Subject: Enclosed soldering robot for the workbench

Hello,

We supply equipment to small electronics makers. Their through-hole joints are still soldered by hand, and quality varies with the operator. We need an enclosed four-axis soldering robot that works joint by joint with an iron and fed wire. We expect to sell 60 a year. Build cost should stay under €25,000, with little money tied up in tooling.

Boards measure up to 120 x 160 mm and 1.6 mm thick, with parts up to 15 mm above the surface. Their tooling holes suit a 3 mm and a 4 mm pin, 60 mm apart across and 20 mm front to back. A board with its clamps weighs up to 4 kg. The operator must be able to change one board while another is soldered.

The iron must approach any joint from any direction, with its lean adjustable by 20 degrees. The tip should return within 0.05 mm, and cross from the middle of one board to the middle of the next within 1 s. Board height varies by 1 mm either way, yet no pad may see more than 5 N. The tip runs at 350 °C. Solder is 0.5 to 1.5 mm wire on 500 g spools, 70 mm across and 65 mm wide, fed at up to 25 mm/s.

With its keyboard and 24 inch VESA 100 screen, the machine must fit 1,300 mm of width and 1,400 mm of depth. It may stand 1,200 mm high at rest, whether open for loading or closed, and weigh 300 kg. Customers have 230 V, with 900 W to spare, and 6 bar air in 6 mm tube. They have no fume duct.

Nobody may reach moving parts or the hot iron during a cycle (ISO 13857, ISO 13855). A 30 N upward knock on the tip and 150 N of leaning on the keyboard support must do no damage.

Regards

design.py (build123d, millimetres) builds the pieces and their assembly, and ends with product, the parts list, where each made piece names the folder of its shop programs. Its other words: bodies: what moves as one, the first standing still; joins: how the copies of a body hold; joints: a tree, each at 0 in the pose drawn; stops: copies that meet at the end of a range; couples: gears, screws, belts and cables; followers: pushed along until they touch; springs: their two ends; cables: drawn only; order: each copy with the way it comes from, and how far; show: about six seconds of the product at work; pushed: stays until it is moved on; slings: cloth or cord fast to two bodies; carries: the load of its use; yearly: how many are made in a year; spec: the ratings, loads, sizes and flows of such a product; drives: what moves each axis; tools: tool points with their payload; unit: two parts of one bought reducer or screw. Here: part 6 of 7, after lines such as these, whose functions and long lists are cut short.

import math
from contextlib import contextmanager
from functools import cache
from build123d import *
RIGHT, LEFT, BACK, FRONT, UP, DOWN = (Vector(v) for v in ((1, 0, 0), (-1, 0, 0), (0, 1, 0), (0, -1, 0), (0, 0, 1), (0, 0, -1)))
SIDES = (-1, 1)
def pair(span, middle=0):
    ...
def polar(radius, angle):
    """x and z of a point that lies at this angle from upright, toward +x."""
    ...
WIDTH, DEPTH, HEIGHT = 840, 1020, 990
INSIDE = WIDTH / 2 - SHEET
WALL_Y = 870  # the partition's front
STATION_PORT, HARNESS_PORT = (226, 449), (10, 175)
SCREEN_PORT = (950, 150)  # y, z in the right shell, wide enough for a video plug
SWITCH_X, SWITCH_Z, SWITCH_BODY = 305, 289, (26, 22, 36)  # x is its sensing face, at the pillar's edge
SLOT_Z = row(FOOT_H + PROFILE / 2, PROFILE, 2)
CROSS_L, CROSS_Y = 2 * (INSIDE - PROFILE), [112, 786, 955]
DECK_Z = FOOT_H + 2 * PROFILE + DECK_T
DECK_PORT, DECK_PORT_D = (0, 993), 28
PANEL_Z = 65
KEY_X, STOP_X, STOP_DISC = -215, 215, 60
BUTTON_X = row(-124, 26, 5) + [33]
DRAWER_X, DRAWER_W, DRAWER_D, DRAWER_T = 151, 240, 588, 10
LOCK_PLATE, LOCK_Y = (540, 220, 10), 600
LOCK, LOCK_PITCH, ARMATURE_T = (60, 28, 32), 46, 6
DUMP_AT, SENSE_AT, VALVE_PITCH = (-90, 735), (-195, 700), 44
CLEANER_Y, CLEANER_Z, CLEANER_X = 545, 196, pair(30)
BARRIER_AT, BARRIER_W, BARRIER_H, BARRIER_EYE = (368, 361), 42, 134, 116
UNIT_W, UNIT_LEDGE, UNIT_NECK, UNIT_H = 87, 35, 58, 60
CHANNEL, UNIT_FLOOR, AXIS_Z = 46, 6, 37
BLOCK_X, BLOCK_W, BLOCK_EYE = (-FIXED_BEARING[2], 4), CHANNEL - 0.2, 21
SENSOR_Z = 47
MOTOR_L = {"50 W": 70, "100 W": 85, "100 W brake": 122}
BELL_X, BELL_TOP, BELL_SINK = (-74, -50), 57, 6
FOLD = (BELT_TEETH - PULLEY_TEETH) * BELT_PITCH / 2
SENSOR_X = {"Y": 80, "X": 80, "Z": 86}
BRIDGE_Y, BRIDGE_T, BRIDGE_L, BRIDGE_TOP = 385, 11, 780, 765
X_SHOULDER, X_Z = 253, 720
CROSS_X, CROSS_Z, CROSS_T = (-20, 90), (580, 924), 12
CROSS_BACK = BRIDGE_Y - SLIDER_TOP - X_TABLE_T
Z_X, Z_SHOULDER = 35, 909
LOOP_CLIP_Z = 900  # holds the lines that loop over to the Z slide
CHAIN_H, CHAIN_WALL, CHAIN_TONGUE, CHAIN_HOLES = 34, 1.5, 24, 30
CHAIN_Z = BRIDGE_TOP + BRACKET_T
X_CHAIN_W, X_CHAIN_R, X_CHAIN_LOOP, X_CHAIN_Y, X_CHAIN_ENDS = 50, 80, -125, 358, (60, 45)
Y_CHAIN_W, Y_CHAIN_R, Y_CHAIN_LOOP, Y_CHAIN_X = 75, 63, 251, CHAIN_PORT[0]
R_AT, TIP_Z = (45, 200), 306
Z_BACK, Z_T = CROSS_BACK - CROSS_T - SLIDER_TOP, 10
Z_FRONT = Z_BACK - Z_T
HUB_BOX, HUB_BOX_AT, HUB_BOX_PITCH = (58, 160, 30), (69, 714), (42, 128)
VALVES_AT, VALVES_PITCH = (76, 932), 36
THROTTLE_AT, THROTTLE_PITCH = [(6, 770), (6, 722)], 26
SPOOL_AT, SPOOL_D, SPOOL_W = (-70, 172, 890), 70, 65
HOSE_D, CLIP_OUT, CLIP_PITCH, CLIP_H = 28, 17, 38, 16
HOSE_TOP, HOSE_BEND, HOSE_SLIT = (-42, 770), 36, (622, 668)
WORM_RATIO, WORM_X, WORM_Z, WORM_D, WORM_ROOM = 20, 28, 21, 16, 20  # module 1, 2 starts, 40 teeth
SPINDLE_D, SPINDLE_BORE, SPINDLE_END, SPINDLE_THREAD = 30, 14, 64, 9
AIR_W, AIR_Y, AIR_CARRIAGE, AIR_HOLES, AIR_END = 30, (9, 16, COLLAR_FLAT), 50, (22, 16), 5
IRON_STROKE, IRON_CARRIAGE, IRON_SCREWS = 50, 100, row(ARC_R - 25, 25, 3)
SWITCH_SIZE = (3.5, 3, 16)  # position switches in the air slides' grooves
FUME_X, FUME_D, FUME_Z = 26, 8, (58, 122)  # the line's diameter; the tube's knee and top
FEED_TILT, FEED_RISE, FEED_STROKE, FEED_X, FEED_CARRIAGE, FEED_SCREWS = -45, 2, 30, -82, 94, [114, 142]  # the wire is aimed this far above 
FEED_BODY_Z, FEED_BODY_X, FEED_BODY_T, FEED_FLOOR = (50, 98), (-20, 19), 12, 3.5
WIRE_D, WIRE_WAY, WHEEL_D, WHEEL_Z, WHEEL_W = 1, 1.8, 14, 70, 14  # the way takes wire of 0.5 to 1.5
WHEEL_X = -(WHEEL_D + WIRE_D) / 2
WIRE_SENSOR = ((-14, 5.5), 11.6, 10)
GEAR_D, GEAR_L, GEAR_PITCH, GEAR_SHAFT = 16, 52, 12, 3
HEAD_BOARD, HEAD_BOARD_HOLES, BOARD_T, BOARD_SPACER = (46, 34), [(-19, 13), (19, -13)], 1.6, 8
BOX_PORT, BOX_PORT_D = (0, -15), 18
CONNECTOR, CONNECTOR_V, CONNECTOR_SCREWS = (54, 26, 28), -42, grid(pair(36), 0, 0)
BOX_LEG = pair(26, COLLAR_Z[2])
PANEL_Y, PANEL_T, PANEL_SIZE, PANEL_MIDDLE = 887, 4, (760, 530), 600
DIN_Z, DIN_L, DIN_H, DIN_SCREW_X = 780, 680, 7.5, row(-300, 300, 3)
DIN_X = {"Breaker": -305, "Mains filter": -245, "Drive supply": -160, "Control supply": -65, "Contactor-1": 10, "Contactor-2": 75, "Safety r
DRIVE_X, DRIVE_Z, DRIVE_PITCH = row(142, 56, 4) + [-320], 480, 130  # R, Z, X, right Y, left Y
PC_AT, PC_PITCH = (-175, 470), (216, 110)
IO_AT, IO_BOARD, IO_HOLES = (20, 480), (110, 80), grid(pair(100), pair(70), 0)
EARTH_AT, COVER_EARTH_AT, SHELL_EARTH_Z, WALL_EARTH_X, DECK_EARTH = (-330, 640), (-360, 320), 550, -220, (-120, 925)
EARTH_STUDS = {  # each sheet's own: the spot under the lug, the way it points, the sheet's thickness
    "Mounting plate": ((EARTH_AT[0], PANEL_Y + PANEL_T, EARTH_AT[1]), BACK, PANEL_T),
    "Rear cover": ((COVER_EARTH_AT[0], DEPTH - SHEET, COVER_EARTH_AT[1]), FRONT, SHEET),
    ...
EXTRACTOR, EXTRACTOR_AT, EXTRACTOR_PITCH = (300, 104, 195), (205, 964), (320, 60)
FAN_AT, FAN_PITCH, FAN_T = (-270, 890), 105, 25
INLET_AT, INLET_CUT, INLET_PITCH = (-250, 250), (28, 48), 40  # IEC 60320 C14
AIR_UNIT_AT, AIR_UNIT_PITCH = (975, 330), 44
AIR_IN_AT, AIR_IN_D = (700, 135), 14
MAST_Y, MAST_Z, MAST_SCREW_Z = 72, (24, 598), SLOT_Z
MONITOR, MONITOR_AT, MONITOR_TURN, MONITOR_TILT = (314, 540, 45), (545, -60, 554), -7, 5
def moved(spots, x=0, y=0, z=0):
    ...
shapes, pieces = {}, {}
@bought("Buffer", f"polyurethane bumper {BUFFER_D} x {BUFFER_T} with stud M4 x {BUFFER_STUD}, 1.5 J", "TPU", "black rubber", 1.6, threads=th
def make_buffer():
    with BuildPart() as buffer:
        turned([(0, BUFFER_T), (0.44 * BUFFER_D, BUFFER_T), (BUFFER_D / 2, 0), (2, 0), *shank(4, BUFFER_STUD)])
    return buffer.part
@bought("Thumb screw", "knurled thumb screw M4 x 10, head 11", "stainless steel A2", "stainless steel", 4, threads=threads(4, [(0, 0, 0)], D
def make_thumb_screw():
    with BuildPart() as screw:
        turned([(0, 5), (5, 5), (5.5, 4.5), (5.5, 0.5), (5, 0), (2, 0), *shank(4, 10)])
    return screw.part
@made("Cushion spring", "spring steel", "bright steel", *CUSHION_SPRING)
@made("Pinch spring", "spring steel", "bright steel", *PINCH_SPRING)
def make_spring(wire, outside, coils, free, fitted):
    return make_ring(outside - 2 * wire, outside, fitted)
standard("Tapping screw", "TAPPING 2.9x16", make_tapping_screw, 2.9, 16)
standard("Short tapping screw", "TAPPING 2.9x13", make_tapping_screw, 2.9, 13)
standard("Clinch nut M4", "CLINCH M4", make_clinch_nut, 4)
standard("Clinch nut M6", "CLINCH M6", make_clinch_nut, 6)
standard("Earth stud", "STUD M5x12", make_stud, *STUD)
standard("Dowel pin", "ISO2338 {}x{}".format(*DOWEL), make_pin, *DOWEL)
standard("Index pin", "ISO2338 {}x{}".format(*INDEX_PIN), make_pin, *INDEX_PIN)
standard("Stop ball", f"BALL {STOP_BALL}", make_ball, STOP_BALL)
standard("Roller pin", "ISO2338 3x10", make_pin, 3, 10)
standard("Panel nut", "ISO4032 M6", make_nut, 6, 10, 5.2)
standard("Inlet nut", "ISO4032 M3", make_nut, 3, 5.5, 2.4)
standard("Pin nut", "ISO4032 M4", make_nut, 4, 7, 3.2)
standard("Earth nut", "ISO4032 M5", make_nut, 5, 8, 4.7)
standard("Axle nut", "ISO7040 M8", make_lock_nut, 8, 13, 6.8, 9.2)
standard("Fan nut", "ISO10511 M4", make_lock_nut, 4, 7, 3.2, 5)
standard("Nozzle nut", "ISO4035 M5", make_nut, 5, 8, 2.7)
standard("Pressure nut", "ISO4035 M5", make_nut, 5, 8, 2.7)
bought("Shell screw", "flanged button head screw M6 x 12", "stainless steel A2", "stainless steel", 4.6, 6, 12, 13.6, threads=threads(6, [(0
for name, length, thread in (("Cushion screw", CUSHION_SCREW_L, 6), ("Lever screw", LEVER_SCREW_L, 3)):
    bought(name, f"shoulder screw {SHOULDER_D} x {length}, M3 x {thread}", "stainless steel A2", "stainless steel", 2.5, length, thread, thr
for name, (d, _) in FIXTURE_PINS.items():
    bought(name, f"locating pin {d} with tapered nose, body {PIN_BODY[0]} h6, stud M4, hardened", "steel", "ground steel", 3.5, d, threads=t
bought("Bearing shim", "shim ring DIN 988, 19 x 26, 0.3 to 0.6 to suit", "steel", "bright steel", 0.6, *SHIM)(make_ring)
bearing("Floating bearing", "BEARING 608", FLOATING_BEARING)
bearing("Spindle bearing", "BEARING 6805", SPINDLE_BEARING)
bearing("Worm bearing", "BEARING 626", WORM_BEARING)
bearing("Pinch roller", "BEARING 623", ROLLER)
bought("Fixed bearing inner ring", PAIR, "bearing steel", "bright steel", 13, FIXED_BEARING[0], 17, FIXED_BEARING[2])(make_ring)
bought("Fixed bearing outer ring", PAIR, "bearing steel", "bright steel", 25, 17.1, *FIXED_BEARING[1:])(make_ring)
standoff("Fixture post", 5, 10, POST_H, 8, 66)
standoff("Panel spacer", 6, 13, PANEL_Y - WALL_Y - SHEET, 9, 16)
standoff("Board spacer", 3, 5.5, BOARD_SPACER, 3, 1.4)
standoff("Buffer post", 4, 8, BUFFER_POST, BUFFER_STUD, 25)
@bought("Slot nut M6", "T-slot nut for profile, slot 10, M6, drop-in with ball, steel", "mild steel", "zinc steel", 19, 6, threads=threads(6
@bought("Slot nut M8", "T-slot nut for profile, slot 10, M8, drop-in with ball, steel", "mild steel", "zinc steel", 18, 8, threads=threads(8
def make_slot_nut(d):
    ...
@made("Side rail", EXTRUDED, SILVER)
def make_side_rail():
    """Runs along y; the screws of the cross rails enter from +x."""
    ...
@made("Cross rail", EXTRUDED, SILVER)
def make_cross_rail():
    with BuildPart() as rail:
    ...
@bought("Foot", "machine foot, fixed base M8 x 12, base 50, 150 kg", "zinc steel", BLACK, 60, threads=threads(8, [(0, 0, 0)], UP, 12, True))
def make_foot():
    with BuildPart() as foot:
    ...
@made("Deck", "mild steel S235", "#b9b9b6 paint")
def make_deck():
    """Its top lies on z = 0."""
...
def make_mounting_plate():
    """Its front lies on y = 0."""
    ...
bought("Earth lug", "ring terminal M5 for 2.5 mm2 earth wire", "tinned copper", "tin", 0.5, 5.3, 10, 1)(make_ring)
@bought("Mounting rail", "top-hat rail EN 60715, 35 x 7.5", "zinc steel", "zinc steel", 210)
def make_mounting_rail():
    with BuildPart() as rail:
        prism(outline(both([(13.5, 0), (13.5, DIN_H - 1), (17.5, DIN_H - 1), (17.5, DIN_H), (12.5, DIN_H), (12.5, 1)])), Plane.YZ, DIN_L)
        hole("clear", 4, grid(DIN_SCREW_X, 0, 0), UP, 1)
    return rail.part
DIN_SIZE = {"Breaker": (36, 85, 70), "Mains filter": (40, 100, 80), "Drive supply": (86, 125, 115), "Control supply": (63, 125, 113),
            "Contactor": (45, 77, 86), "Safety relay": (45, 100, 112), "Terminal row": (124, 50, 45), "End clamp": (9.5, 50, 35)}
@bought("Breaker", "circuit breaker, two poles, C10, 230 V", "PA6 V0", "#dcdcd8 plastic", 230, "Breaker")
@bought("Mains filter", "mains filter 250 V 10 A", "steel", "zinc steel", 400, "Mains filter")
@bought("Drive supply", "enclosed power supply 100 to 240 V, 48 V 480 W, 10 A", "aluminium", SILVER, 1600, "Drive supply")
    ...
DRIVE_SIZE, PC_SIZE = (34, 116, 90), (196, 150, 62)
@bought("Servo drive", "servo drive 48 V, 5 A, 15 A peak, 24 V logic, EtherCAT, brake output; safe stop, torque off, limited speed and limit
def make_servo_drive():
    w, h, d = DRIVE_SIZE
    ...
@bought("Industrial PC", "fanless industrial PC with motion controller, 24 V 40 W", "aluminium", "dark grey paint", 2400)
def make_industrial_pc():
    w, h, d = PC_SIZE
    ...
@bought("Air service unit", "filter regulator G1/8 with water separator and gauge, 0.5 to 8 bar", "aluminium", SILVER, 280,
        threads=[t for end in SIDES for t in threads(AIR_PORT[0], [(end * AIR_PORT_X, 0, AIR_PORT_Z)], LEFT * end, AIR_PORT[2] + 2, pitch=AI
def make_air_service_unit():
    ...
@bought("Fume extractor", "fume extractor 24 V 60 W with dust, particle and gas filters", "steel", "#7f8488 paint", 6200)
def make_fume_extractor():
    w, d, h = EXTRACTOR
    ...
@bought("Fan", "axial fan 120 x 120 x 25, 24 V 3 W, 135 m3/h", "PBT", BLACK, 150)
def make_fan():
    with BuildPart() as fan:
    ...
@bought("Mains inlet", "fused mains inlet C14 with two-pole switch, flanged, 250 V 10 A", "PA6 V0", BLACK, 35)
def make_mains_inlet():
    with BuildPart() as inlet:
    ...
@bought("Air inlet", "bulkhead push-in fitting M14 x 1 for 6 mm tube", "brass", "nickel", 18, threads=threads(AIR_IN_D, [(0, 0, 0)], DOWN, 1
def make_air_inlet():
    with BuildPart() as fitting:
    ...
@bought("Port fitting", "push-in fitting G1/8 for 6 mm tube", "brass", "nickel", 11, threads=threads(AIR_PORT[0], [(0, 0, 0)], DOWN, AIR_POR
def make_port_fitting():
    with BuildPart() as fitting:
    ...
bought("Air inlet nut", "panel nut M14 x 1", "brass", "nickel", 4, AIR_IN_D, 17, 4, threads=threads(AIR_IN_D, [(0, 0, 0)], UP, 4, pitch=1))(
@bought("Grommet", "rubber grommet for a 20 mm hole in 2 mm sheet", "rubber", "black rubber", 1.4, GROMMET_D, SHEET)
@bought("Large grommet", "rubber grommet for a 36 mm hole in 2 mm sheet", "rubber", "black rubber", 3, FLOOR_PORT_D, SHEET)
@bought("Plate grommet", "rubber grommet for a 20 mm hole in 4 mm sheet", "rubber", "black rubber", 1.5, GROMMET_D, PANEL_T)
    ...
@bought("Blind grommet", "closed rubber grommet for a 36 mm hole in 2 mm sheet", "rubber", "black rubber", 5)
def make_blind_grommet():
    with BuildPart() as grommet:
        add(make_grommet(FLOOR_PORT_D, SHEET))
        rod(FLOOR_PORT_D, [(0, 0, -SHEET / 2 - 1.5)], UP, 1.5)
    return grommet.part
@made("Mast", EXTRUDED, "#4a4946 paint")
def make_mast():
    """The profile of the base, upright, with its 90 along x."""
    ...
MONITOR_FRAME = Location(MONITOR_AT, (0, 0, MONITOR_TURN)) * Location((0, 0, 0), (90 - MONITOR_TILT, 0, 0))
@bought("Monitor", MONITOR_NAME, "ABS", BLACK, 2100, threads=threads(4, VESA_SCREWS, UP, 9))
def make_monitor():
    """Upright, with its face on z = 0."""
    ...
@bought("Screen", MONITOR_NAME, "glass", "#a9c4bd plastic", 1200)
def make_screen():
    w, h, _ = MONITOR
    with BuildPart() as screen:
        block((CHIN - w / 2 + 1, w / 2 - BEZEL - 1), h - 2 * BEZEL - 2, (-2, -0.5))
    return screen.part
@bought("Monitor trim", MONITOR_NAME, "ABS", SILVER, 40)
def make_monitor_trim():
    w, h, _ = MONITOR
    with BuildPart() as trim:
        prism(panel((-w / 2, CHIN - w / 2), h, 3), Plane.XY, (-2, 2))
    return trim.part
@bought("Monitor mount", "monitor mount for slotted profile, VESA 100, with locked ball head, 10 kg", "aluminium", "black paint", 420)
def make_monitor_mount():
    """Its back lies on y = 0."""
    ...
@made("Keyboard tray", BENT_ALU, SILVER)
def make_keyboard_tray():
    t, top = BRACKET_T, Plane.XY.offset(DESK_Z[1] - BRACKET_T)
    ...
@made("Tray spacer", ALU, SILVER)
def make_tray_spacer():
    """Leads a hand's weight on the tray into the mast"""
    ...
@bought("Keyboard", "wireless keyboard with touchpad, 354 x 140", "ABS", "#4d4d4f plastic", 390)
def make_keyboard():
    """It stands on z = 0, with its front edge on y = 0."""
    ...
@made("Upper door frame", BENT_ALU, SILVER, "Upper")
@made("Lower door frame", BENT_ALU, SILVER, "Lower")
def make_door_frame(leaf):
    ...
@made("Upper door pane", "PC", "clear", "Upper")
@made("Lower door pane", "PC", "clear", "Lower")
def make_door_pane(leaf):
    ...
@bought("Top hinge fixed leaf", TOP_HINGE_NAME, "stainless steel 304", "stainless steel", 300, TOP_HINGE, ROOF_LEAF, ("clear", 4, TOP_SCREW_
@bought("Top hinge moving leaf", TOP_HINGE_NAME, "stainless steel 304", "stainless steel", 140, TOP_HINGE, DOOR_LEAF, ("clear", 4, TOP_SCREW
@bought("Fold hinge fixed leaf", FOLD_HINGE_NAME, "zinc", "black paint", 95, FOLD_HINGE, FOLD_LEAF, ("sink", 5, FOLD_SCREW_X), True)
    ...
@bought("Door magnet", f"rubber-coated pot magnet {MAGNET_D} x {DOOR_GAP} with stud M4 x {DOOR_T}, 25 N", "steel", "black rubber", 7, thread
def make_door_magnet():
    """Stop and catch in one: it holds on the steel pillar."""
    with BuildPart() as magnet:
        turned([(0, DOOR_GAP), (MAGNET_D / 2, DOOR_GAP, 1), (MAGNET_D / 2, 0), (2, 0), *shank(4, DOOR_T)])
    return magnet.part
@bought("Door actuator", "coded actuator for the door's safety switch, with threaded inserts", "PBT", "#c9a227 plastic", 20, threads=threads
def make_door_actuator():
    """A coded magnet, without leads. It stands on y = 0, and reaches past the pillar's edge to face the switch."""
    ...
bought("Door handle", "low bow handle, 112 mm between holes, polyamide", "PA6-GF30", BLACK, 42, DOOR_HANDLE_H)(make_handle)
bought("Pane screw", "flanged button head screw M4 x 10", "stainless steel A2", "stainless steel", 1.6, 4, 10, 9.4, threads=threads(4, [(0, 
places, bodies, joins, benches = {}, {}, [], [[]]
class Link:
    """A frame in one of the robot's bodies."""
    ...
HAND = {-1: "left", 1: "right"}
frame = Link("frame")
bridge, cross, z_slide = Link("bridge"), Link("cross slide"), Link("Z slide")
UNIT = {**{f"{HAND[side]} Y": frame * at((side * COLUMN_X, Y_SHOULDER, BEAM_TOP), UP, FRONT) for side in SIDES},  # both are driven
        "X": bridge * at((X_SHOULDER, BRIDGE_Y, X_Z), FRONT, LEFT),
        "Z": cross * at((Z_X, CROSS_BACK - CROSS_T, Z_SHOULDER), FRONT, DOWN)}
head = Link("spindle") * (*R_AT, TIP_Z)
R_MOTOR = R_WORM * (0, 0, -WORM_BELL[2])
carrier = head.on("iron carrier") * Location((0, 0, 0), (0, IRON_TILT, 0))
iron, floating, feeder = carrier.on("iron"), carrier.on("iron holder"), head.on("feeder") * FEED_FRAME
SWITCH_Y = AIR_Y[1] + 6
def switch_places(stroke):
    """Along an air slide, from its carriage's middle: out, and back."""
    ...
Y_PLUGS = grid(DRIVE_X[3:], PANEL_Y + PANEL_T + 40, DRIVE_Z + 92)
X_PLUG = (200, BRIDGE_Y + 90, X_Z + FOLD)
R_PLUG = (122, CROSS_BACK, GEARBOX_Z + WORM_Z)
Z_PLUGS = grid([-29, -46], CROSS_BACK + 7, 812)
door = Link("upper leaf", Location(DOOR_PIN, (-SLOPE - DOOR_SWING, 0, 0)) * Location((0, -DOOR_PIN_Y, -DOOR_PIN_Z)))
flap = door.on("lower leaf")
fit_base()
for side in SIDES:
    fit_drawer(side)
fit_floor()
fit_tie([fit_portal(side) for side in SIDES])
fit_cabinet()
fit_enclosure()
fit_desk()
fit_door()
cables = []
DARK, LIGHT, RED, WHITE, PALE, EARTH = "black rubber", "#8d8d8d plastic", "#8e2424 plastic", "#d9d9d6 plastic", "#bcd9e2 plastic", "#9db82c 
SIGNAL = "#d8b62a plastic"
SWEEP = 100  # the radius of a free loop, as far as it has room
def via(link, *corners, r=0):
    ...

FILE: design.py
def cable(d, finish, *runs):
    corners = [corner for run in runs for corner in run]
    legs = [b[1] - a[1] for a, b in zip(corners, corners[1:])]
    room = [leg.length / (1 if k in (0, len(legs) - 1) else 2) for k, leg in enumerate(legs)]
    ways = [leg.normalized() for leg in legs]
    through = [(*corners[0][:2], ways[0])]
    for k, (body, corner, r) in enumerate(corners[1:-1]):
        back = min((r or 5 * d) * math.tan(math.radians(ways[k].get_angle(ways[k + 1]) / 2)), *room[k:k + 2])
        through += [(body, corner - ways[k] * back, ways[k]), (body, corner + ways[k + 1] * back, ways[k + 1])]
    through.append((*corners[-1][:2], ways[-1]))
    through = through[:1] + [b for a, b in zip(through, through[1:]) if (b[1] - a[1]).length > 1]
    cables.append({"d": d, "finish": finish, "through": [[body, [round(v, 1) for v in p], [round(v, 3) for v in way]] for body, p, way in through]})


def plugged(d, finish, supply, plug, lead):
    """The cable from a drive and the motor's own lead meet in a plug."""
    cable(d, finish, supply, plug)
    cable(d, finish, plug, lead)


BOARD_Y = PANEL_Y + PANEL_T
DUCT_Y, DUCT_Z = BOARD_Y + 30, DIN_Z - 110  # the wires' plane in the cabinet, and their way under the mounting rail
DRIVE_TOP, PC_TOP = DRIVE_Z + DRIVE_SIZE[1] / 2, PC_AT[1] + PC_SIZE[1] / 2


def terminal(name, x=0, end=-1, out=48):
    """From a terminal under a unit on the mounting rail, or above it, outward."""
    z = DIN_Z + end * DIN_SIZE[name.split("-")[0]][1] / 2
    return via(frame, (DIN_X[name] + x, DUCT_Y - 10, z), (DIN_X[name] + x, DUCT_Y - 10, DIN_Z + end * (62 + out)))


def board_plug(x, end=-1):
    """From a plug of the interface board, out to the wires' plane."""
    z = IO_AT[1] + end * (IO_BOARD[1] / 2 - 12)
    return via(frame, (IO_AT[0] + x, BOARD_Y + BOARD_SPACER + 4, z), (IO_AT[0] + x, DUCT_Y + 20, z))


def y_chain(x, layer, start=None):
    """From the cabinet, or from a start in the cell, through the Y chain, to behind the bridge."""
    x, r, z = Y_CHAIN_X + x, Y_CHAIN_R + layer, CHAIN_Z + CHAIN_H / 2 + Y_CHAIN_R
    rise = via(frame, (*start, z + r), (x, start[1], z + r)) if start else via(frame, (x, DUCT_Y + 35, DUCT_Z - 60), (x, DUCT_Y + 35, z + r))
    return rise + via(frame, (x, Y_CHAIN_LOOP - r, z + r), r=r) + via(bridge, (x, Y_CHAIN_LOOP - r, z - r), r=r) + via(bridge, (x, BRIDGE_Y + 65, z - r))


def x_chain(y, layer, out):
    """From behind the bridge through the X chain, to beside the cross plate."""
    y, r, z = X_CHAIN_Y + y, X_CHAIN_R + layer, CHAIN_Z + CHAIN_H / 2 + X_CHAIN_R
    return (via(bridge, (125, BRIDGE_Y + 65, z - r), (125, y, z - r)) + via(bridge, (X_CHAIN_LOOP - r, y, z - r), r=r)
            + via(cross, (X_CHAIN_LOOP - r, y, z + r), r=r) + via(cross, (out, y, z + r)))


def z_loop(k):
    """Through the clip on the cross plate, and in a free loop to the Z slide, inside the Y chain's lane; k counts its strands."""
    u, v = polar(7.5 * (k != 5), 60 * min(k, 5))
    x, z = CROSS_X[1] + CLIP_OUT + u, LOOP_CLIP_Z + v
    return (via(cross, (x, CROSS_BACK + 14, z), (x, CROSS_BACK - 32, z), (x + 16, Z_BACK - 6, z)) + via(cross, (140 + u, 150 - v, 895), r=SWEEP)
            + via(z_slide, (146 + u, 138 - v, 745), r=SWEEP))


def in_hose(turn, height, lead, out=7.5):
    """From a height above the hose, along it at this turn about its axis, to a lead beyond its mouth."""
    side = Vector(*polar(out, turn))
    run = via(z_slide, HOSE_FROM + side + UP * (height - HOSE_FROM.Z))
    for k, (before, corner, after) in enumerate(zip(HOSE_WAY, HOSE_WAY[1:], HOSE_WAY[2:])):
        a, b = (corner - before).normalized(), (after - corner).normalized()
        inward, angle = side.dot((b - a * a.dot(b)).normalized()), a.get_angle(b)
        run += via(z_slide if k < 4 else Link(head.body), corner + side - a * inward * math.tan(math.radians(angle / 2)), r=HOSE_BEND - inward)
        side = side.rotate(Axis((0, 0, 0), a.cross(b)), angle)
    return run + via(Link(head.body), HOSE_WAY[-1] + side - HOSE_OUT * lead, r=lead)


def under_deck(x, z):
    """Through the cross rails and up into the cabinet."""
    z += sum(SLOT_Z) / 2
    return via(frame, (x, CROSS_Y[0] - 52, z), (x, DECK_PORT[1], z), (x, DECK_PORT[1], 380))


def floor_port(x, z):
    return via(frame, (HARNESS_PORT[0] + x, WALL_Y - 45, HARNESS_PORT[1] + z), (HARNESS_PORT[0] + x, DUCT_Y + 20, HARNESS_PORT[1] + z))

def wire_cabinet():
    inlet = (INLET_AT[0], DEPTH - 26, INLET_AT[1])
    cable(7, DARK, via(frame, inlet, (inlet[0], DUCT_Y + 45, inlet[2]), (-280, DUCT_Y + 45, 600)), terminal("Breaker")[::-1])
    cable(3.5, EARTH, via(frame, (inlet[0] - 9, *inlet[1:]), (inlet[0] - 9, DUCT_Y + 55, inlet[2]), (inlet[0] - 9, DUCT_Y + 55, EARTH_AT[1] - 6), (EARTH_AT[0], BOARD_Y + 1, EARTH_AT[1] - 6)))
    lugs = [(Vector(spot), way) for spot, way, _ in EARTH_STUDS.values()] + [(Vector(*DECK_EARTH, DECK_Z), UP)]
    for k, (spot, way) in enumerate(lugs):  # from the earth terminals to each sheet
        x, lug, y = 24 + 5 * k, spot + way + RIGHT * 6, DEPTH - 24
        end, out = (1, 90) if lug.Z > DIN_Z else (-1, 22 + 4 * k)
        z, near = DIN_Z + end * (62 + out), lug + UP * 50 * (way == UP)
        cable(3.5, EARTH, terminal("Terminal row", x, end, out), via(frame, (DIN_X["Terminal row"] + x, y, z), (lug.X, y, z), (lug.X, y, near.Z), *[near] * (way == UP), lug))
    cable(6, DARK, terminal("Breaker", end=1, out=12), terminal("Mains filter", end=1, out=12)[::-1])
    cable(6, DARK, terminal("Mains filter", 0, out=60), terminal("Control supply", -18, out=60)[::-1])
    cable(6, DARK, terminal("Mains filter", 10, out=72), terminal("Contactor-1", -12, out=72)[::-1])
    cable(6, DARK, terminal("Contactor-1", -12, 1, 12), terminal("Contactor-2", -12, 1, 12)[::-1])
    cable(6, DARK, terminal("Contactor-2", -14, out=40), terminal("Drive supply", -30, out=40)[::-1])
    cable(6, DARK, terminal("Contactor-2", -6, out=72), via(frame, (STATION_PORT[0], DUCT_Y - 10, DUCT_Z - 24), (STATION_PORT[0], DUCT_Y - 10, STATION_PORT[1] - 4), (STATION_PORT[0], WALL_Y, STATION_PORT[1] - 4)))
    cable(4, LIGHT, via(frame, (PC_AT[0] + 90, DUCT_Y + 10, PC_TOP), (PC_AT[0] + 90, DUCT_Y + 10, PC_TOP + 25), (STATION_PORT[0] + 5, DUCT_Y + 10, PC_TOP + 25),  # the station's serial line
                        (STATION_PORT[0] + 5, DUCT_Y + 10, STATION_PORT[1]), (STATION_PORT[0] + 5, WALL_Y, STATION_PORT[1])))
    cable(5, RED, terminal("Control supply", 15, 1, 40), terminal("Terminal row", -48, 1, 40)[::-1])
    cable(4, RED, terminal("Terminal row", -36, out=8), terminal("Contactor-1", 4, out=8)[::-1])  # the switched 24 V, through both contactors and back
    cable(4, RED, terminal("Contactor-1", 4, 1, 20), terminal("Contactor-2", 4, 1, 20)[::-1])
    cable(4, RED, terminal("Contactor-2", 4, out=2), terminal("Terminal row", -12, out=2)[::-1])
    for k in (1, 2):  # each coil with its mirror contact
        cable(4, LIGHT, terminal("Safety relay", 6 - 10 * k, 1, 38 - 10 * k), terminal(f"Contactor-{k}", 16, 1, 38 - 10 * k)[::-1])
    cable(4, RED, terminal("Safety relay", 18, 1, 15), terminal("Terminal row", -56, 1, 15)[::-1])
    cable(5, LIGHT, terminal("Safety relay", 8, 1, 52), via(frame, (-105, DUCT_Y - 10, DIN_Z + 114), (-107, DUCT_Y - 10, PC_TOP)))  # the relay on the bus
    cable(5, LIGHT, terminal("Safety relay", -20, out=110), via(frame, (IO_AT[0] + 75, DUCT_Y + 20, IO_AT[1] + 10)), via(frame, (IO_AT[0] + 46, DUCT_Y + 20, IO_AT[1] - 12), (IO_AT[0] + 46, BOARD_Y + BOARD_SPACER + 4, IO_AT[1] - 12)))
    for k, x in enumerate(DRIVE_X):
        cable(5, RED, terminal("Drive supply", 36 - 8 * k, out=85 + 6 * k), via(frame, (x - 6, DUCT_Y - 16, DUCT_Z - 37 - 6 * k), (x - 6, DUCT_Y - 16, DRIVE_TOP)))
        cable(5, SIGNAL, terminal("Safety relay", 20 - 3 * k, out=50 + 6 * k), via(frame, (x - 6, DUCT_Y + 52, DUCT_Z - 2 - 6 * k), (x - 6, DUCT_Y + 52, DRIVE_TOP)))  # safe inputs and logic supply
    for start, x in [*zip([PC_AT[0] + 60, *DRIVE_X], DRIVE_X[:4]), (PC_AT[0] - 60, DRIVE_X[4])]:  # the bus
        low = DRIVE_Z - DRIVE_SIZE[1] / 2
        cable(5, LIGHT, via(frame, (start + 8, DUCT_Y + 10, low if start > 0 else PC_TOP - PC_SIZE[1]), (start + 8, DUCT_Y + 10, 365), (x - 6, DUCT_Y + 10, 365), (x - 6, DUCT_Y + 10, low)))
    cable(5, RED, terminal("Terminal row", -42, out=35), via(frame, (PC_AT[0], DUCT_Y + 10, DUCT_Z - 10), (PC_AT[0], DUCT_Y + 10, PC_TOP)))
    cable(4, RED, terminal("Terminal row", -30, out=25), via(frame, (IO_AT[0] + 35, DUCT_Y + 20, DUCT_Z - 30)), board_plug(35, 1)[::-1])
    cable(4, LIGHT, via(frame, (PC_AT[0] + 70, DUCT_Y + 10, PC_TOP), (PC_AT[0] + 70, DUCT_Y + 10, PC_TOP + 40), (IO_AT[0] - 35, DUCT_Y + 20, PC_TOP + 40)), board_plug(-35, 1)[::-1])
    cable(4, RED, terminal("Terminal row", -24, 1, 60), via(frame, (FAN_AT[0] + 100, DEPTH - 14, FAN_AT[1]), (FAN_AT[0] + 60, DEPTH - 14, FAN_AT[1])))
    cable(5, RED, terminal("Terminal row", -18), via(frame, (90, DUCT_Y + 45, DUCT_Z - 10), (90, DUCT_Y + 45, DECK_Z + EXTRACTOR[2])))
    screen = frame * MONITOR_FRAME
    for k, y in enumerate(pair(7, SCREEN_PORT[0])):  # signal and supply
        outside = WIDTH / 2 + 26 + 7 * k
        cable(6, DARK, via(frame, (PC_AT[0] + 30 * k, DUCT_Y, PC_TOP - PC_SIZE[1]), (PC_AT[0] + 30 * k, DUCT_Y, 345), (390, y, 345), (390, y, SCREEN_PORT[1]), (outside, y, SCREEN_PORT[1]),
                           (outside, MAST_Y + 45, SCREEN_PORT[1]), (530, MAST_Y + 45, SCREEN_PORT[1]), (530, 30, 200), (440 + 12 * k, 25, 350), (440 + 12 * k, 25, 440)), via(screen, (-60 + 20 * k, -110, 5 - MONITOR[2])))


def wire_air():
    """Shop air comes to the service unit's rear port. No air line enters the cabinet."""
    (y, z), port, out = AIR_IN_AT, WIDTH / 2 + 26, WIDTH / 2 + 50
    cable(6, PALE, via(frame, (port, AIR_UNIT_AT[0] - 30, AIR_UNIT_AT[1]), (port, AIR_UNIT_AT[0] - 74, AIR_UNIT_AT[1]), (out, AIR_UNIT_AT[0] - 74, z), (out, y, z), (WIDTH / 2 + 12, y, z)))
    cable(6, PALE, via(frame, (WIDTH / 2 - 14, y, z), (330, y, z), (270, y, LOCK_Z + 28), (160, DUMP_AT[1] + 70, LOCK_Z + 16), (DUMP_AT[0] + 8, DUMP_AT[1] + 70, LOCK_Z + 16), (DUMP_AT[0] + 8, DUMP_AT[1] + 25, LOCK_Z + 16)))
    cable(4, RED, via(frame, (DUMP_AT[0] - 8, DUMP_AT[1] + 25, LOCK_Z + 16), (DUMP_AT[0] - 8, DUMP_AT[1] + 55, LOCK_Z + 16), (SENSE_AT[0] + 8, DUMP_AT[1] + 55, LOCK_Z + 16), (SENSE_AT[0] + 8, SENSE_AT[1] + 25, LOCK_Z + 16)))


def wire_floor():
    """The panel's leads are drawn through from the cabinet, and plug onto the tabs of their switches."""
    to_relay = lambda k: via(frame, (DIN_X["Safety relay"] + 4 * k, DECK_PORT[1], DUCT_Z - 30)) + terminal("Safety relay", 4 * k - 2, out=78)[::-1]
    for k, x in enumerate(BUTTON_X):  # the last two, reset and hold-to-run, belong to the safety relay
        cable(4, LIGHT, via(frame, (x, 32, PANEL_Z), (x, CROSS_Y[0] - 66 + 18 * (abs(x) > 30), PANEL_Z)), under_deck(4 * (k % 3) - 4, 4 * (k // 3)),
              via(frame, (IO_AT[0] + 20 + 4 * k, DUCT_Y + 20, 405)) + board_plug(20 + 4 * k)[::-1] if k < 4 else to_relay(2 * k - 8))
    for k, x in zip(SIDES, (KEY_X, STOP_X)):
        cable(4, RED, via(frame, (x, 46, PANEL_Z), (x, CROSS_Y[0] - 52, PANEL_Z)), under_deck(2.5 * k, -4), to_relay(k))
    lift = HARNESS_PORT[1]
    leads = [[(x, LOCK_Y + 14, LOCK_Z + LOCK[2]), (x, LOCK_Y + 14, LOCK_Z + 105), (x, LOCK_Y + 65, LOCK_Z + 105), (1.4 * x, LOCK_Y + 150, lift)] for x in pair(2 * DRAWER_X)]
    coil, sense = [[(*spot, LOCK_Z + height), (*spot, lift + 25), (spot[0], DUMP_AT[1] + 50, lift + 15)] for spot, height in ((DUMP_AT, 48), (SENSE_AT, 32))]
    cable(4, DARK, via(frame, *coil), floor_port(4, -8), via(frame, (HARNESS_PORT[0] + 4, DUCT_Y + 55, 340), (DIN_X["Safety relay"] - 18, DUCT_Y + 55, DUCT_Z - 50)), terminal("Safety relay", -3, out=98)[::-1])
    for side, lead in zip(SIDES, leads):  # each lock's two safe channels
        cable(4, SIGNAL, via(frame, *moved(lead, 6)), floor_port(5 * side - 4, 8), via(frame, (HARNESS_PORT[0] + 5 * side, DUCT_Y + 50, 340), (DIN_X["Safety relay"] - 27 + 3 * side, DUCT_Y + 50, DUCT_Z - 45)),
              terminal("Safety relay", 2 * side - 14, out=93)[::-1])
    leads += [sense]
    leads += [[(side * (BARRIER_AT[0] - 12), BARRIER_AT[1], DECK_Z + BARRIER_EYE - 29), (side * (BARRIER_AT[0] - 12), BARRIER_AT[1], DECK_Z + 20), (side * 305, 600, DECK_Z + 8), (side * 270, 720, DECK_Z + 20)] for side in SIDES]
    leads += [[(0, CLEANER_Y + 44, CLEANER_Z + 20), (0, LOCK_Y + 12, CLEANER_Z + 20), (0, LOCK_Y + 14, LOCK_Z + 12), (0, LOCK_Y + 90, LOCK_Z + 12)]]
    for k, lead in enumerate(leads):
        cable(4, (DARK, RED)[k % 2], via(frame, *lead), floor_port(4 * (k % 4) - 6, -4 - 4 * (k // 4)), via(frame, (IO_AT[0] + 6 * k - 38, DUCT_Y + 20, 400)), board_plug(6 * k - 38)[::-1])
    cable(4, LIGHT, via(frame, (SWITCH_X + 16, 16, SWITCH_Z - 19), (SWITCH_X + 16, 16, 200), (406, 50, DECK_Z + 30), (406, 700, DECK_Z + 30), (250, 720, lift)), floor_port(8, 4),
          via(frame, (HARNESS_PORT[0] + 8, DUCT_Y + 60, 340), (DIN_X["Safety relay"] - 12, DUCT_Y + 60, DUCT_Z - 40)), terminal("Safety relay", -8, out=88)[::-1])


def wire_gantry():
    drive = [via(frame, (x + 8, DUCT_Y + 35, DRIVE_TOP), (x + 8, DUCT_Y + 35, DUCT_Z - 60)) for x in DRIVE_X]
    home = lambda name, out: via(UNIT[name], (SENSOR_X[name[-1]], UNIT_NECK / 2 + out, SENSOR_Z), (SENSOR_X[name[-1]], UNIT_NECK / 2 + 16, SENSOR_Z))
    board = lambda x: board_plug(x, 1) + via(frame, (IO_AT[0] + x, DUCT_Y + 35, DUCT_Z - 60))
    for side, (port_x, port_z), (x, y, z) in zip(SIDES, MOTOR_PORTS, Y_PLUGS[::-1]):
        name, lead = f"{HAND[side]} Y", 3 * side - 15
        plugged(7, DARK, via(frame, (x, y, DRIVE_TOP)), via(frame, (x, y, z)), via(frame, (x, y, port_z), (port_x, y, port_z)) + via(UNIT[name], (BELL_X[0] - MOTOR_L["100 W"], 0, AXIS_Z)))
        cable(4, LIGHT, board(lead)[:2], via(frame, (IO_AT[0] + lead, DUCT_Y + 20, port_z + 6), (port_x, DUCT_Y + 20, port_z + 5.5), (port_x, WALL_Y - 16, port_z + 5.5), (port_x + 57, WALL_Y - 16, port_z + 10)), home(name, 28))
    plugged(7, DARK, drive[2] + y_chain(26, 5) + via(bridge, (340, *X_PLUG[1:])), via(bridge, X_PLUG),
            via(bridge, (105, *X_PLUG[1:])) + via(UNIT["X"], (X_SHOULDER - 105, -FOLD, AXIS_Z), (BLOCK_X[0] + MOTOR_L["100 W"], -FOLD, AXIS_Z)))
    cable(4, LIGHT, board(-6), y_chain(26, -5), via(bridge, (310, BRIDGE_Y + 65, 790), (310, BRIDGE_Y - SENSOR_Z, 790), (310, BRIDGE_Y - SENSOR_Z, 672), (230, BRIDGE_Y - SENSOR_Z, 660)), home("X", 31))
    for k, (finish, (x, y, z)) in enumerate(zip((RED, LIGHT), Z_PLUGS)):  # power with the brake, and encoder; they pass in front of the X chain
        low, beside = 866 + 8 * k, 2.8 - 5.6 * k - FOLD
        plugged(5.5, finish, drive[1] + y_chain(16, 5 - 10 * k) + x_chain(16, 5 - 10 * k, 135) + via(cross, (135, 374, low), (135, y, low), (x, y, low)), via(cross, (x, y, z)),
                via(cross, (x, y, 772), (x, 298, 742)) + via(UNIT["Z"], (Z_SHOULDER - 742, beside, AXIS_Z), (BLOCK_X[0] + MOTOR_L["100 W brake"], beside, AXIS_Z)))
    cable(4, WHITE, board(0), y_chain(8, -5), x_chain(-17, 9, 100), via(cross, (100, 310, 952)), via(cross, (-90, 312, 952), (-90, 327, 885), r=SWEEP), via(cross, (110, 327, 858), (110, 256, 858)), home("Z", 46))
    x, _, z = R_PLUG
    plugged(7, DARK, drive[0] + y_chain(8, 5) + x_chain(8, 5, 120) + z_loop(0) + via(z_slide, (x, 205, 640), (x, 250, z)), via(z_slide, R_PLUG),
            via(R_MOTOR, (x - R_AT[0] - WORM_X, 0, -MOTOR_L["50 W"] - 28), (0, 0, -MOTOR_L["50 W"] - 28), (0, 0, -MOTOR_L["50 W"])))
    sockets = [upright([p], *HUB_BOX_AT)[0] for p in HUB_SOCKETS]
    socket = lambda k, out: via(z_slide, *[(sockets[k][0], Z_FRONT - HUB_BOX[2] - y, sockets[k][2]) for y in (out, 7)], r=SWEEP)
    cable(6, LIGHT, via(frame, (PC_AT[0] + 40, DUCT_Y + 20, PC_TOP), (PC_AT[0] + 40, DUCT_Y + 35, DUCT_Z - 60)), y_chain(0, 5), x_chain(0, 5, 120), z_loop(1), via(z_slide, (135, 160, 705), r=SWEEP), socket(5, 45))
    cable(5, RED, terminal("Terminal row", 0, out=100), y_chain(-30, 5), x_chain(-18, -3, 120), z_loop(6), via(z_slide, (128, 150, 690), r=SWEEP), socket(4, 45))  # 24 V, and the switched 24 V
    valve = lambda x, z, out: via(z_slide, *[(VALVES_AT[0] + x, Z_FRONT - y, VALVES_AT[1] + z) for y in (35, out)])
    corner = (INSIDE - 8, WALL_Y - 8)
    cable(6, RED, via(frame, (DUMP_AT[0] + 16, DUMP_AT[1], LOCK_Z + 24), (150, DUMP_AT[1], LOCK_Z + 24), (280, corner[1], LOCK_Z + 10), (*corner, LOCK_Z + 10)),
          y_chain(0, -5, corner), x_chain(0, -5, 120), z_loop(2), via(z_slide, (105, 165, 735), (105, 165, 850), r=SWEEP), via(z_slide, (VALVES_AT[0] + 6, 213, 860), (VALVES_AT[0] + 6, Z_FRONT - 18, VALVES_AT[1] - 22)))
    for k in range(2):
        x = VALVES_AT[0] + 13 * k - 6.5
        cable(5, WHITE, socket(6 + k, 50), via(z_slide, (128 - 8 * k, 160, 700 + 20 * k), (135 - 8 * k, 170, 790), r=SWEEP), via(z_slide, (x + 40, 213, 850), (x + 40, 213, VALVES_AT[1] + 12), (x + 6, 213, VALVES_AT[1] + 12)))
    cable(5, DARK, via(frame, (PC_AT[0] + 20, DUCT_Y + 20, PC_TOP), (PC_AT[0] + 20, DUCT_Y + 35, DUCT_Z - 60)), y_chain(-8, -5), x_chain(8, -5, 120), z_loop(3),
          via(z_slide, (70, 168, 650), (-28, 172, 665), (-28, 180, 730), (22, 185, 730), (25, 185, 630), r=SWEEP), via(z_slide, (*R_AT, 615)), via(head, (0, 0, SPINDLE_END + 58)))
    return socket, valve


def wire_head(socket, valve):
    """Every line to the head but the camera's runs in the hose."""
    box, world = head * BOX_FRAME, Link(head.body)
    shelf = lambda y, z: via(z_slide, (50, y, z))
    cable(6, LIGHT, via(frame, (STATION_PORT[0], WALL_Y, STATION_PORT[1] + 4), (STATION_PORT[0], DUCT_Y + 35, STATION_PORT[1] + 4), (STATION_PORT[0], DUCT_Y + 35, DUCT_Z - 60)), y_chain(-8, 5), x_chain(-8, 5, 120), z_loop(4),
          via(z_slide, (75, 165, 700), r=SWEEP), shelf(189, 832), in_hose(35, 832, 26), via(box, (-CONNECTOR[0] / 2 - 35, CONNECTOR_V, -26), (-CONNECTOR[0] / 2 - 35, CONNECTOR_V, 14), (-CONNECTOR[0] / 2 - 8, CONNECTOR_V, 14)))
    cable(5, WHITE, via(box, (CONNECTOR[0] / 2 + 8, CONNECTOR_V, 14), (CONNECTOR[0] / 2 + 70, CONNECTOR_V, 14)), via(world, (-55, 170, 465), (40, 168, 492), r=SWEEP),
          via(floating, (0, 0, IRON_END + 65), (0, 0, IRON_END), r=SWEEP))

    def into_box(k, to):
        """Through the box's grommet, round the board's edge and onto a plug."""
        u, v = (a + b for a, b in zip(BOX_PORT, polar(4.5 * (k > 0), 60 * k)))
        return via(box, (u, v, -36), (u, v, 3), (u + to / 2, -21.5, 5), (to, -21.5, 19), (to, -13, 17))

    cable(4, RED, socket(3, 35), shelf(181, 840), in_hose(140, 840, 14), into_box(0, -14))
    cable(4, RED, via(feeder, (WHEEL_X, FEED_BACK + GEAR_L, WHEEL_Z), (WHEEL_X, FEED_BACK + GEAR_L + 28, WHEEL_Z)), via(world, (-30, 285, 400)), into_box(3, 6))
    inlet_z = FEED_BODY_Z[1] + WIRE_SENSOR[2] / 2
    cable(2.5, DARK, via(feeder, (WIRE_SENSOR[0][0], 0, inlet_z), (-34, 0, inlet_z), (-34, 50, inlet_z)), via(head, (-56, 78, 90)), into_box(4, 12))
    for k, (iron_z, feeder_z) in enumerate(zip(switch_places(IRON_STROKE), switch_places(FEED_STROKE))):  # the position switches
        edge, clear, end, top = AIR_W / 2 + 0.5, AIR_W / 2 + 6 - 3 * k, SWITCH_SIZE[2] / 2, BOX_LEG[1] + 16 + 3 * k
        cable(2.5, LIGHT, via(carrier * (0, SWITCH_Y, IRON_CARRIAGE), (edge, 0, iron_z + end), (clear, 0, iron_z + end + 10), (clear, 0, 112)), via(carrier, (-2, -25, 212 + 3 * k)),
              via(head, (40, -38, 132 + 3 * k), (-40, -43, 99 + 3 * k), (-87, -25, 138 + 3 * k), r=SWEEP), via(head, (-59, 5, top), (-59, 56, top)), into_box(1 + k, -4 + 3 * k))
        cable(2.5, LIGHT, via(head * (FEED_X, SWITCH_Y, FEED_CARRIAGE), (-edge, 0, feeder_z + end), (-clear, 0, feeder_z + end + 10), (-clear, 0, top - FEED_CARRIAGE)),
              via(head, (-66, 62, top)), into_box(5 + k, -9 + 3 * k))
    nozzle = (EXTRACTOR_AT[0] + EXTRACTOR[0] / 2 - 30, EXTRACTOR_AT[1])
    cable(FUME_D, DARK, via(frame, (*nozzle, DECK_Z + EXTRACTOR[2] + 12), (*nozzle, 350), (nozzle[0] + 22, nozzle[1], 385), (nozzle[0] + 22, nozzle[1], DRIVE_TOP + 10)), y_chain(-20, 0), x_chain(-10, -5, 120), z_loop(5), via(z_slide, (70, 160, 690), r=SWEEP), shelf(185, 826), in_hose(0, 826, 28, 0),
          via(head, (-30, 60, 72), (30, 75, 72), (75, 75, 114)), via(iron, (FUME_X + 15, 50, FUME_Z[1] + 45), (FUME_X, 0, FUME_Z[1] + 45), (FUME_X, 0, FUME_Z[1])))
    over = BOX_LEG[1] + 7
    for k, (x, z) in enumerate(THROTTLE_AT):
        for side in SIDES[:k + 1]:  # out, and for the feeder back
            y = Z_FRONT - 9 + 2 * side
            cable(4, (DARK, RED)[k], valve(13 * k - 6.5, 7 * side - 3, 55), via(z_slide, (92 + 4 * k, 186 + 2 * side, 905), (92 + 4 * k, 196 + 2 * side, 842), (x + 27, 185, z + 66), (x + 29, y, z + 30), (x + 29, y, z), (x + 17, y, z)))
            rise = 202 - 8 * k + 2 * side
            down = via(z_slide, (x - 17, y, z), (x - 30, y, z), (x - 30, rise, z + 18), (x - 28, rise, 815)) + in_hose(315 - 100 * k + 25 * side, 815, 12) + via(head, (-46 - 6 * k, 48 + 2 * side, 130))
            if k:
                cable(4, PALE, down, via(head, (-52, 48 + 2 * side, over), (FEED_X + 8 * side, AIR_Y[1] + 6, over), (FEED_X + 8 * side, AIR_Y[1] + 6, FEED_CARRIAGE + FEED_STROKE + 43)))
            else:
                cable(4, WHITE, down, via(head, (-46, 48 + 2 * side, over + 8), (-62 + 3 * side, 5, over + 8)), via(head, (-90 + 3 * side, -22, 140), (-40, -40, 94 + 4 * side), (40, -35, 134), r=SWEEP),
                      via(carrier, (8 * side - 10, -25, 215), (8 * side, AIR_Y[1] + 6, 220), (8 * side, AIR_Y[1] + 6, IRON_CARRIAGE + IRON_STROKE + 43)))
    entry, (low, high), leaves = FEED_BODY_Z[1] + WIRE_SENSOR[2] + 15, HOSE_SLIT, SPOOL_AT[1] - 25
    cable(4, PALE, via(z_slide, (-36, leaves, 850), (-30, leaves, 780), (-24, HOSE_FROM.Y, high + 15), (-40, HOSE_FROM.Y, low + 2), r=SWEEP), in_hose(90, low, 13)[2:],  # guides the solder wire
          via(head, (-54, 52, 134)) + via(head, (-40, 55, over + 15), (-70, -8, over + 15), r=SWEEP), via(feeder, (0, 0, entry + 75), (0, 0, entry - 10), r=SWEEP))
    cable(WIRE_D, "bright steel", via(z_slide, (-36, leaves, SPOOL_AT[2]), (-36, leaves, 850)))
    cable(WIRE_D, "bright steel", via(feeder, (0, 0, entry - 10), (0, 0, 1)))


wire_cabinet()
wire_air()
wire_floor()
wire_head(*wire_gantry())

if __name__ == "__main__":
    part = cache(lambda name: shapes[name]())
    assembly = Compound(children=[
        *[place * part("Cross rail") for place in places["Cross rail"]],  # Cross rail
        *[place * part("Cable sleeve") for place in places["Cable sleeve"]],  # Cable sleeve
        *[place * part("Slot nut M6") for place in places["Slot nut M6"]],  # Slot nut M6
        *[place * part("Slot nut M8") for place in places["Slot nut M8"]],  # Slot nut M8
        *[place * part("Foot") for place in places["Foot"]],  # Foot
        *[place * part("Side rail") for place in places["Side rail"]],  # Side rail
        *[place * part("Cap screw M8x45") for place in places["Cap screw M8x45"]],  # Cap screw M8x45
        *[place * part("Deck") for place in places["Deck"]],  # Deck
        *[place * part("Cap screw M6x20") for place in places["Cap screw M6x20"]],  # Cap screw M6x20
        *[place * part("Deck grommet") for place in places["Deck grommet"]],  # Deck grommet
        *[place * part("Earth lug") for place in places["Earth lug"]],  # Earth lug
        *[place * part("Cap screw M5x8") for place in places["Cap screw M5x8"]],  # Cap screw M5x8
        *[place * part("Control strip") for place in places["Control strip"]],  # Control strip
        *[place * part("Clinch nut M4") for place in places["Clinch nut M4"]],  # Clinch nut M4
        *[place * part("Button body") for place in places["Button body"]],  # Button body
        *[place * part("Green lens") for place in places["Green lens"]],  # Green lens
        *[place * part("Button nut") for place in places["Button nut"]],  # Button nut
        *[place * part("Red lens") for place in places["Red lens"]],  # Red lens
        *[place * part("White lens") for place in places["White lens"]],  # White lens
        *[place * part("Key switch") for place in places["Key switch"]],  # Key switch
        *[place * part("Key bezel") for place in places["Key bezel"]],  # Key bezel
        *[place * part("Key") for place in places["Key"]],  # Key
        *[place * part("Stop disc") for place in places["Stop disc"]],  # Stop disc
        *[place * part("Stop button") for place in places["Stop button"]],  # Stop button
        *[place * part("Stop mushroom") for place in places["Stop mushroom"]],  # Stop mushroom
        *[place * part("Contact block") for place in places["Contact block"]],  # Contact block
        *[place * part("Cap screw M4x12") for place in places["Cap screw M4x12"]],  # Cap screw M4x12
        *[place * part("Index pin") for place in places["Index pin"]],  # Index pin
        *[place * part("Runner outer rail") for place in places["Runner outer rail"]],  # Runner outer rail
        *[place * part("Runner middle rail") for place in places["Runner middle rail"]],  # Runner middle rail
        *[place * part("Runner inner rail") for place in places["Runner inner rail"]],  # Runner inner rail
        *[place * part("Button screw M4x8") for place in places["Button screw M4x8"]],  # Button screw M4x8
        *[place * part("Drawer plate") for place in places["Drawer plate"]],  # Drawer plate
        *[place * part("Index fork") for place in places["Index fork"]],  # Index fork
        *[place * part("Cap screw M4x16") for place in places["Cap screw M4x16"]],  # Cap screw M4x16
        *[place * part("Cap screw M4x10") for place in places["Cap screw M4x10"]],  # Cap screw M4x10
        *[place * part("Drawer front") for place in places["Drawer front"]],  # Drawer front
        *[place * part("Handle") for place in places["Handle"]],  # Handle
        *[place * part("Cap screw M5x25") for place in places["Cap screw M5x25"]],  # Cap screw M5x25
        *[place * part("Mat") for place in places["Mat"]],  # Mat
        *[place * part("Drawer back") for place in places["Drawer back"]],  # Drawer back
        *[place * part("Armature") for place in places["Armature"]],  # Armature
        *[place * part("Cap screw M5x16") for place in places["Cap screw M5x16"]],  # Cap screw M5x16
        *[place * part("Fixture post") for place in places["Fixture post"]],  # Fixture post
        *[place * part("Fixture plate") for place in places["Fixture plate"]],  # Fixture plate
        *[place * part("Locating pin") for place in places["Locating pin"]],  # Locating pin
        *[place * part("Pin nut") for place in places["Pin nut"]],  # Pin nut
        *[place * part("Keying pin") for place in places["Keying pin"]],  # Keying pin
        *[place * part("Countersunk screw M5x16") for place in places["Countersunk screw M5x16"]],  # Countersunk screw M5x16
        *[place * part("Lock plate") for place in places["Lock plate"]],  # Lock plate
        *[place * part("Cap screw M6x16") for place in places["Cap screw M6x16"]],  # Cap screw M6x16
        *[place * part("Drawer lock") for place in places["Drawer lock"]],  # Drawer lock
        *[place * part("Cap screw M4x40") for place in places["Cap screw M4x40"]],  # Cap screw M4x40
        *[place * part("Guard") for place in places["Guard"]],  # Guard
        *[place * part("Dump valve") for place in places["Dump valve"]],  # Dump valve
        *[place * part("Pressure switch") for place in places["Pressure switch"]],  # Pressure switch
        *[place * part("Cleaner bracket") for place in places["Cleaner bracket"]],  # Cleaner bracket
        *[place * part("Tip cleaner") for place in places["Tip cleaner"]],  # Tip cleaner
        *[place * part("Cleaner brush") for place in places["Cleaner brush"]],  # Cleaner brush
        *[place * part("Cap screw M4x8") for place in places["Cap screw M4x8"]],  # Cap screw M4x8
        *[place * part("Barrier post") for place in places["Barrier post"]],  # Barrier post
        *[place * part("Light barrier") for place in places["Light barrier"]],  # Light barrier
        *[place * part("Button screw M3x8") for place in places["Button screw M3x8"]],  # Button screw M3x8
        *[place * part("Column clamp") for place in places["Column clamp"]],  # Column clamp
        *[place * part("Column") for place in places["Column"]],  # Column
        *[place * part("Cap screw M6x30") for place in places["Cap screw M6x30"]],  # Cap screw M6x30
        *[place * part("Beam") for place in places["Beam"]],  # Beam
        *[place * part("Dowel pin") for place in places["Dowel pin"]],  # Dowel pin
        *[place * part("Cap screw M6x25") for place in places["Cap screw M6x25"]],  # Cap screw M6x25
        *[place * part("Tie bar") for place in places["Tie bar"]],  # Tie bar
        *[place * part("Tie cap") for place in places["Tie cap"]],  # Tie cap
        *[place * part("Cap screw M8x40") for place in places["Cap screw M8x40"]],  # Cap screw M8x40
        *[place * part("Y housing") for place in places["Y housing"]],  # Y housing
        *[place * part("Y rail") for place in places["Y rail"]],  # Y rail
        *[place * part("Cap screw M3x10") for place in places["Cap screw M3x10"]],  # Cap screw M3x10
        *[place * part("Carriage") for place in places["Carriage"]],  # Carriage
        *[place * part("Y ball screw") for place in places["Y ball screw"]],  # Y ball screw
        *[place * part("Y ball nut") for place in places["Y ball nut"]],  # Y ball nut
        *[place * part("Slider") for place in places["Slider"]],  # Slider
        *[place * part("Button screw M4x16") for place in places["Button screw M4x16"]],  # Button screw M4x16
        *[place * part("Bearing block") for place in places["Bearing block"]],  # Bearing block
        *[place * part("Buffer") for place in places["Buffer"]],  # Buffer
        *[place * part("Bearing shim") for place in places["Bearing shim"]],  # Bearing shim
        *[place * part("Fixed bearing outer ring") for place in places["Fixed bearing outer ring"]],  # Fixed bearing outer ring
        *[place * part("Fixed bearing inner ring") for place in places["Fixed bearing inner ring"]],  # Fixed bearing inner ring
        *[place * part("Screw lock nut") for place in places["Screw lock nut"]],  # Screw lock nut
        *[place * part("Floating bearing outer ring") for place in places["Floating bearing outer ring"]],  # Floating bearing outer ring
        *[place * part("Floating bearing inner ring") for place in places["Floating bearing inner ring"]],  # Floating bearing inner ring
        *[place * part("Circlip") for place in places["Circlip"]],  # Circlip
        *[place * part("Bearing cap") for place in places["Bearing cap"]],  # Bearing cap
        *[place * part("Coupling") for place in places["Coupling"]],  # Coupling
        *[place * part("Countersunk screw M4x12") for place in places["Countersunk screw M4x12"]],  # Countersunk screw M4x12
        *[place * part("Home switch") for place in places["Home switch"]],  # Home switch
        *[place * part("Cap screw M3x8") for place in places["Cap screw M3x8"]],  # Cap screw M3x8
        *[place * part("End plate") for place in places["End plate"]],  # End plate
        *[place * part("Motor bell") for place in places["Motor bell"]],  # Motor bell
        *[place * part("Motor 100 W") for place in places["Motor 100 W"]],  # Motor 100 W
        *[place * part("Rotor 100 W") for place in places["Rotor 100 W"]],  # Rotor 100 W
        *[place * part("Cap screw M4x50") for place in places["Cap screw M4x50"]],  # Cap screw M4x50
        *[place * part("Head plate") for place in places["Head plate"]],  # Head plate
        *[place * part("Y strip") for place in places["Y strip"]],  # Y strip
        *[place * part("Button screw M3x6") for place in places["Button screw M3x6"]],  # Button screw M3x6
        *[place * part("Cap screw M5x45") for place in places["Cap screw M5x45"]],  # Cap screw M5x45
        *[place * part("Y table") for place in places["Y table"]],  # Y table
        *[place * part("Bridge shoe") for place in places["Bridge shoe"]],  # Bridge shoe
        *[place * part("Gusset") for place in places["Gusset"]],  # Gusset
        *[place * part("Countersunk screw M5x20") for place in places["Countersunk screw M5x20"]],  # Countersunk screw M5x20
        *[place * part("Bridge") for place in places["Bridge"]],  # Bridge
        *[place * part("Guide rail") for place in places["Guide rail"]],  # Guide rail
        *[place * part("Cap screw M5x20") for place in places["Cap screw M5x20"]],  # Cap screw M5x20
        *[place * part("Guide carriage") for place in places["Guide carriage"]],  # Guide carriage
        *[place * part("Guide seal") for place in places["Guide seal"]],  # Guide seal
        *[place * part("Cap screw M3x12") for place in places["Cap screw M3x12"]],  # Cap screw M3x12
        *[place * part("X housing") for place in places["X housing"]],  # X housing
        *[place * part("X rail") for place in places["X rail"]],  # X rail
        *[place * part("X ball screw") for place in places["X ball screw"]],  # X ball screw
        *[place * part("X ball nut") for place in places["X ball nut"]],  # X ball nut
        *[place * part("Motor plate") for place in places["Motor plate"]],  # Motor plate
        *[place * part("X motor cover") for place in places["X motor cover"]],  # X motor cover
        *[place * part("Grommet") for place in places["Grommet"]],  # Grommet
        *[place * part("Tapping screw") for place in places["Tapping screw"]],  # Tapping screw
        *[place * part("Belt back") for place in places["Belt back"]],  # Belt back
        *[place * part("Pulley") for place in places["Pulley"]],  # Pulley
        *[place * part("Pulley set screws") for place in places["Pulley set screws"]],  # Pulley set screws
        *[place * part("Belt") for place in places["Belt"]],  # Belt
        *[place * part("Belt case") for place in places["Belt case"]],  # Belt case
        *[place * part("X strip") for place in places["X strip"]],  # X strip
        *[place * part("X table") for place in places["X table"]],  # X table
        *[place * part("Guide spacer") for place in places["Guide spacer"]],  # Guide spacer
        *[place * part("Cross plate") for place in places["Cross plate"]],  # Cross plate
        *[place * part("Cap screw M5x12") for place in places["Cap screw M5x12"]],  # Cap screw M5x12
        *[place * part("Cap screw M5x50") for place in places["Cap screw M5x50"]],  # Cap screw M5x50
        *[place * part("Loop clip") for place in places["Loop clip"]],  # Loop clip
        *[place * part("X chain tray") for place in places["X chain tray"]],  # X chain tray
        *[place * part("Button screw M4x10") for place in places["Button screw M4x10"]],  # Button screw M4x10
        *[place * part("Chain shelf") for place in places["Chain shelf"]],  # Chain shelf
        *[place * part("X chain bracket") for place in places["X chain bracket"]],  # X chain bracket
        *[place * part("X chain") for place in places["X chain"]],  # X chain
        *[place * part("Z housing") for place in places["Z housing"]],  # Z housing
        *[place * part("Z rail") for place in places["Z rail"]],  # Z rail
        *[place * part("Z ball screw") for place in places["Z ball screw"]],  # Z ball screw
        *[place * part("Z ball nut") for place in places["Z ball nut"]],  # Z ball nut
        *[place * part("Buffer post") for place in places["Buffer post"]],  # Buffer post
        *[place * part("Motor 100 W brake") for place in places["Motor 100 W brake"]],  # Motor 100 W brake
        *[place * part("Rotor 100 W brake") for place in places["Rotor 100 W brake"]],  # Rotor 100 W brake
        *[place * part("Z motor cover") for place in places["Z motor cover"]],  # Z motor cover
        *[place * part("Z strip") for place in places["Z strip"]],  # Z strip
        *[place * part("Motor plug") for place in places["Motor plug"]],  # Motor plug
        *[place * part("Z plate") for place in places["Z plate"]],  # Z plate
        *[place * part("Rotary gusset") for place in places["Rotary gusset"]],  # Rotary gusset
        *[place * part("Rotary lid") for place in places["Rotary lid"]],  # Rotary lid
        *[place * part("Rotary housing") for place in places["Rotary housing"]],  # Rotary housing
        *[place * part("Worm") for place in places["Worm"]],  # Worm
        *[place * part("Worm bearing outer ring") for place in places["Worm bearing outer ring"]],  # Worm bearing outer ring
        *[place * part("Worm bearing inner ring") for place in places["Worm bearing inner ring"]],  # Worm bearing inner ring
        *[place * part("Worm bell") for place in places["Worm bell"]],  # Worm bell
        *[place * part("Motor 50 W") for place in places["Motor 50 W"]],  # Motor 50 W
        *[place * part("Rotor 50 W") for place in places["Rotor 50 W"]],  # Rotor 50 W
        *[place * part("Spindle") for place in places["Spindle"]],  # Spindle
        *[place * part("Spindle bearing outer ring") for place in places["Spindle bearing outer ring"]],  # Spindle bearing outer ring
        *[place * part("Spindle bearing inner ring") for place in places["Spindle bearing inner ring"]],  # Spindle bearing inner ring
        *[place * part("Spindle key") for place in places["Spindle key"]],  # Spindle key
        *[place * part("Worm wheel") for place in places["Worm wheel"]],  # Worm wheel
        *[place * part("Grease plug") for place in places["Grease plug"]],  # Grease plug
        *[place * part("Spindle lock nut") for place in places["Spindle lock nut"]],  # Spindle lock nut
        *[place * part("Junction box") for place in places["Junction box"]],  # Junction box
        *[place * part("Cap screw M4x25") for place in places["Cap screw M4x25"]],  # Cap screw M4x25
        *[place * part("Valve block") for place in places["Valve block"]],  # Valve block
        *[place * part("Flow control") for place in places["Flow control"]],  # Flow control
        *[place * part("Cap screw M3x20") for place in places["Cap screw M3x20"]],  # Cap screw M3x20
        *[place * part("Hose clip") for place in places["Hose clip"]],  # Hose clip
        *[place * part("Spool bracket") for place in places["Spool bracket"]],  # Spool bracket
        *[place * part("Spool axle") for place in places["Spool axle"]],  # Spool axle
        *[place * part("Axle nut") for place in places["Axle nut"]],  # Axle nut
        *[place * part("Spool") for place in places["Spool"]],  # Spool
        *[place * part("Solder") for place in places["Solder"]],  # Solder
        *[place * part("Spool collar") for place in places["Spool collar"]],  # Spool collar
        *[place * part("Thumb screw") for place in places["Thumb screw"]],  # Thumb screw
        *[place * part("Spindle drum") for place in places["Spindle drum"]],  # Spindle drum
        *[place * part("Stop ball") for place in places["Stop ball"]],  # Stop ball
        *[place * part("Set screw M5x12") for place in places["Set screw M5x12"]],  # Set screw M5x12
        *[place * part("Tool collar") for place in places["Tool collar"]],  # Tool collar
        *[place * part("Cap screw M4x20") for place in places["Cap screw M4x20"]],  # Cap screw M4x20
        *[place * part("Camera") for place in places["Camera"]],  # Camera
        *[place * part("Set screw M4x8") for place in places["Set screw M4x8"]],  # Set screw M4x8
        *[place * part("Curved arm") for place in places["Curved arm"]],  # Curved arm
        *[place * part("Clamp plate") for place in places["Clamp plate"]],  # Clamp plate
        *[place * part("Feeder body") for place in places["Feeder body"]],  # Feeder body
        *[place * part("Feed motor") for place in places["Feed motor"]],  # Feed motor
        *[place * part("Feed motor shaft") for place in places["Feed motor shaft"]],  # Feed motor shaft
        *[place * part("Countersunk screw M2x6") for place in places["Countersunk screw M2x6"]],  # Countersunk screw M2x6
        *[place * part("Feed wheel") for place in places["Feed wheel"]],  # Feed wheel
        *[place * part("Set screw M3x4") for place in places["Set screw M3x4"]],  # Set screw M3x4
        *[place * part("Pinch lever") for place in places["Pinch lever"]],  # Pinch lever
        *[place * part("Pinch roller inner ring") for place in places["Pinch roller inner ring"]],  # Pinch roller inner ring
        *[place * part("Pinch roller outer ring") for place in places["Pinch roller outer ring"]],  # Pinch roller outer ring
        *[place * part("Roller pin") for place in places["Roller pin"]],  # Roller pin
        *[place * part("Lever screw") for place in places["Lever screw"]],  # Lever screw
        *[place * part("Pinch spring") for place in places["Pinch spring"]],  # Pinch spring
        *[place * part("Set screw M5x8") for place in places["Set screw M5x8"]],  # Set screw M5x8
        *[place * part("Pressure nut") for place in places["Pressure nut"]],  # Pressure nut
        *[place * part("Wire nozzle") for place in places["Wire nozzle"]],  # Wire nozzle
        *[place * part("Nozzle nut") for place in places["Nozzle nut"]],  # Nozzle nut
        *[place * part("Wire sensor") for place in places["Wire sensor"]],  # Wire sensor
        *[place * part("Wire fitting") for place in places["Wire fitting"]],  # Wire fitting
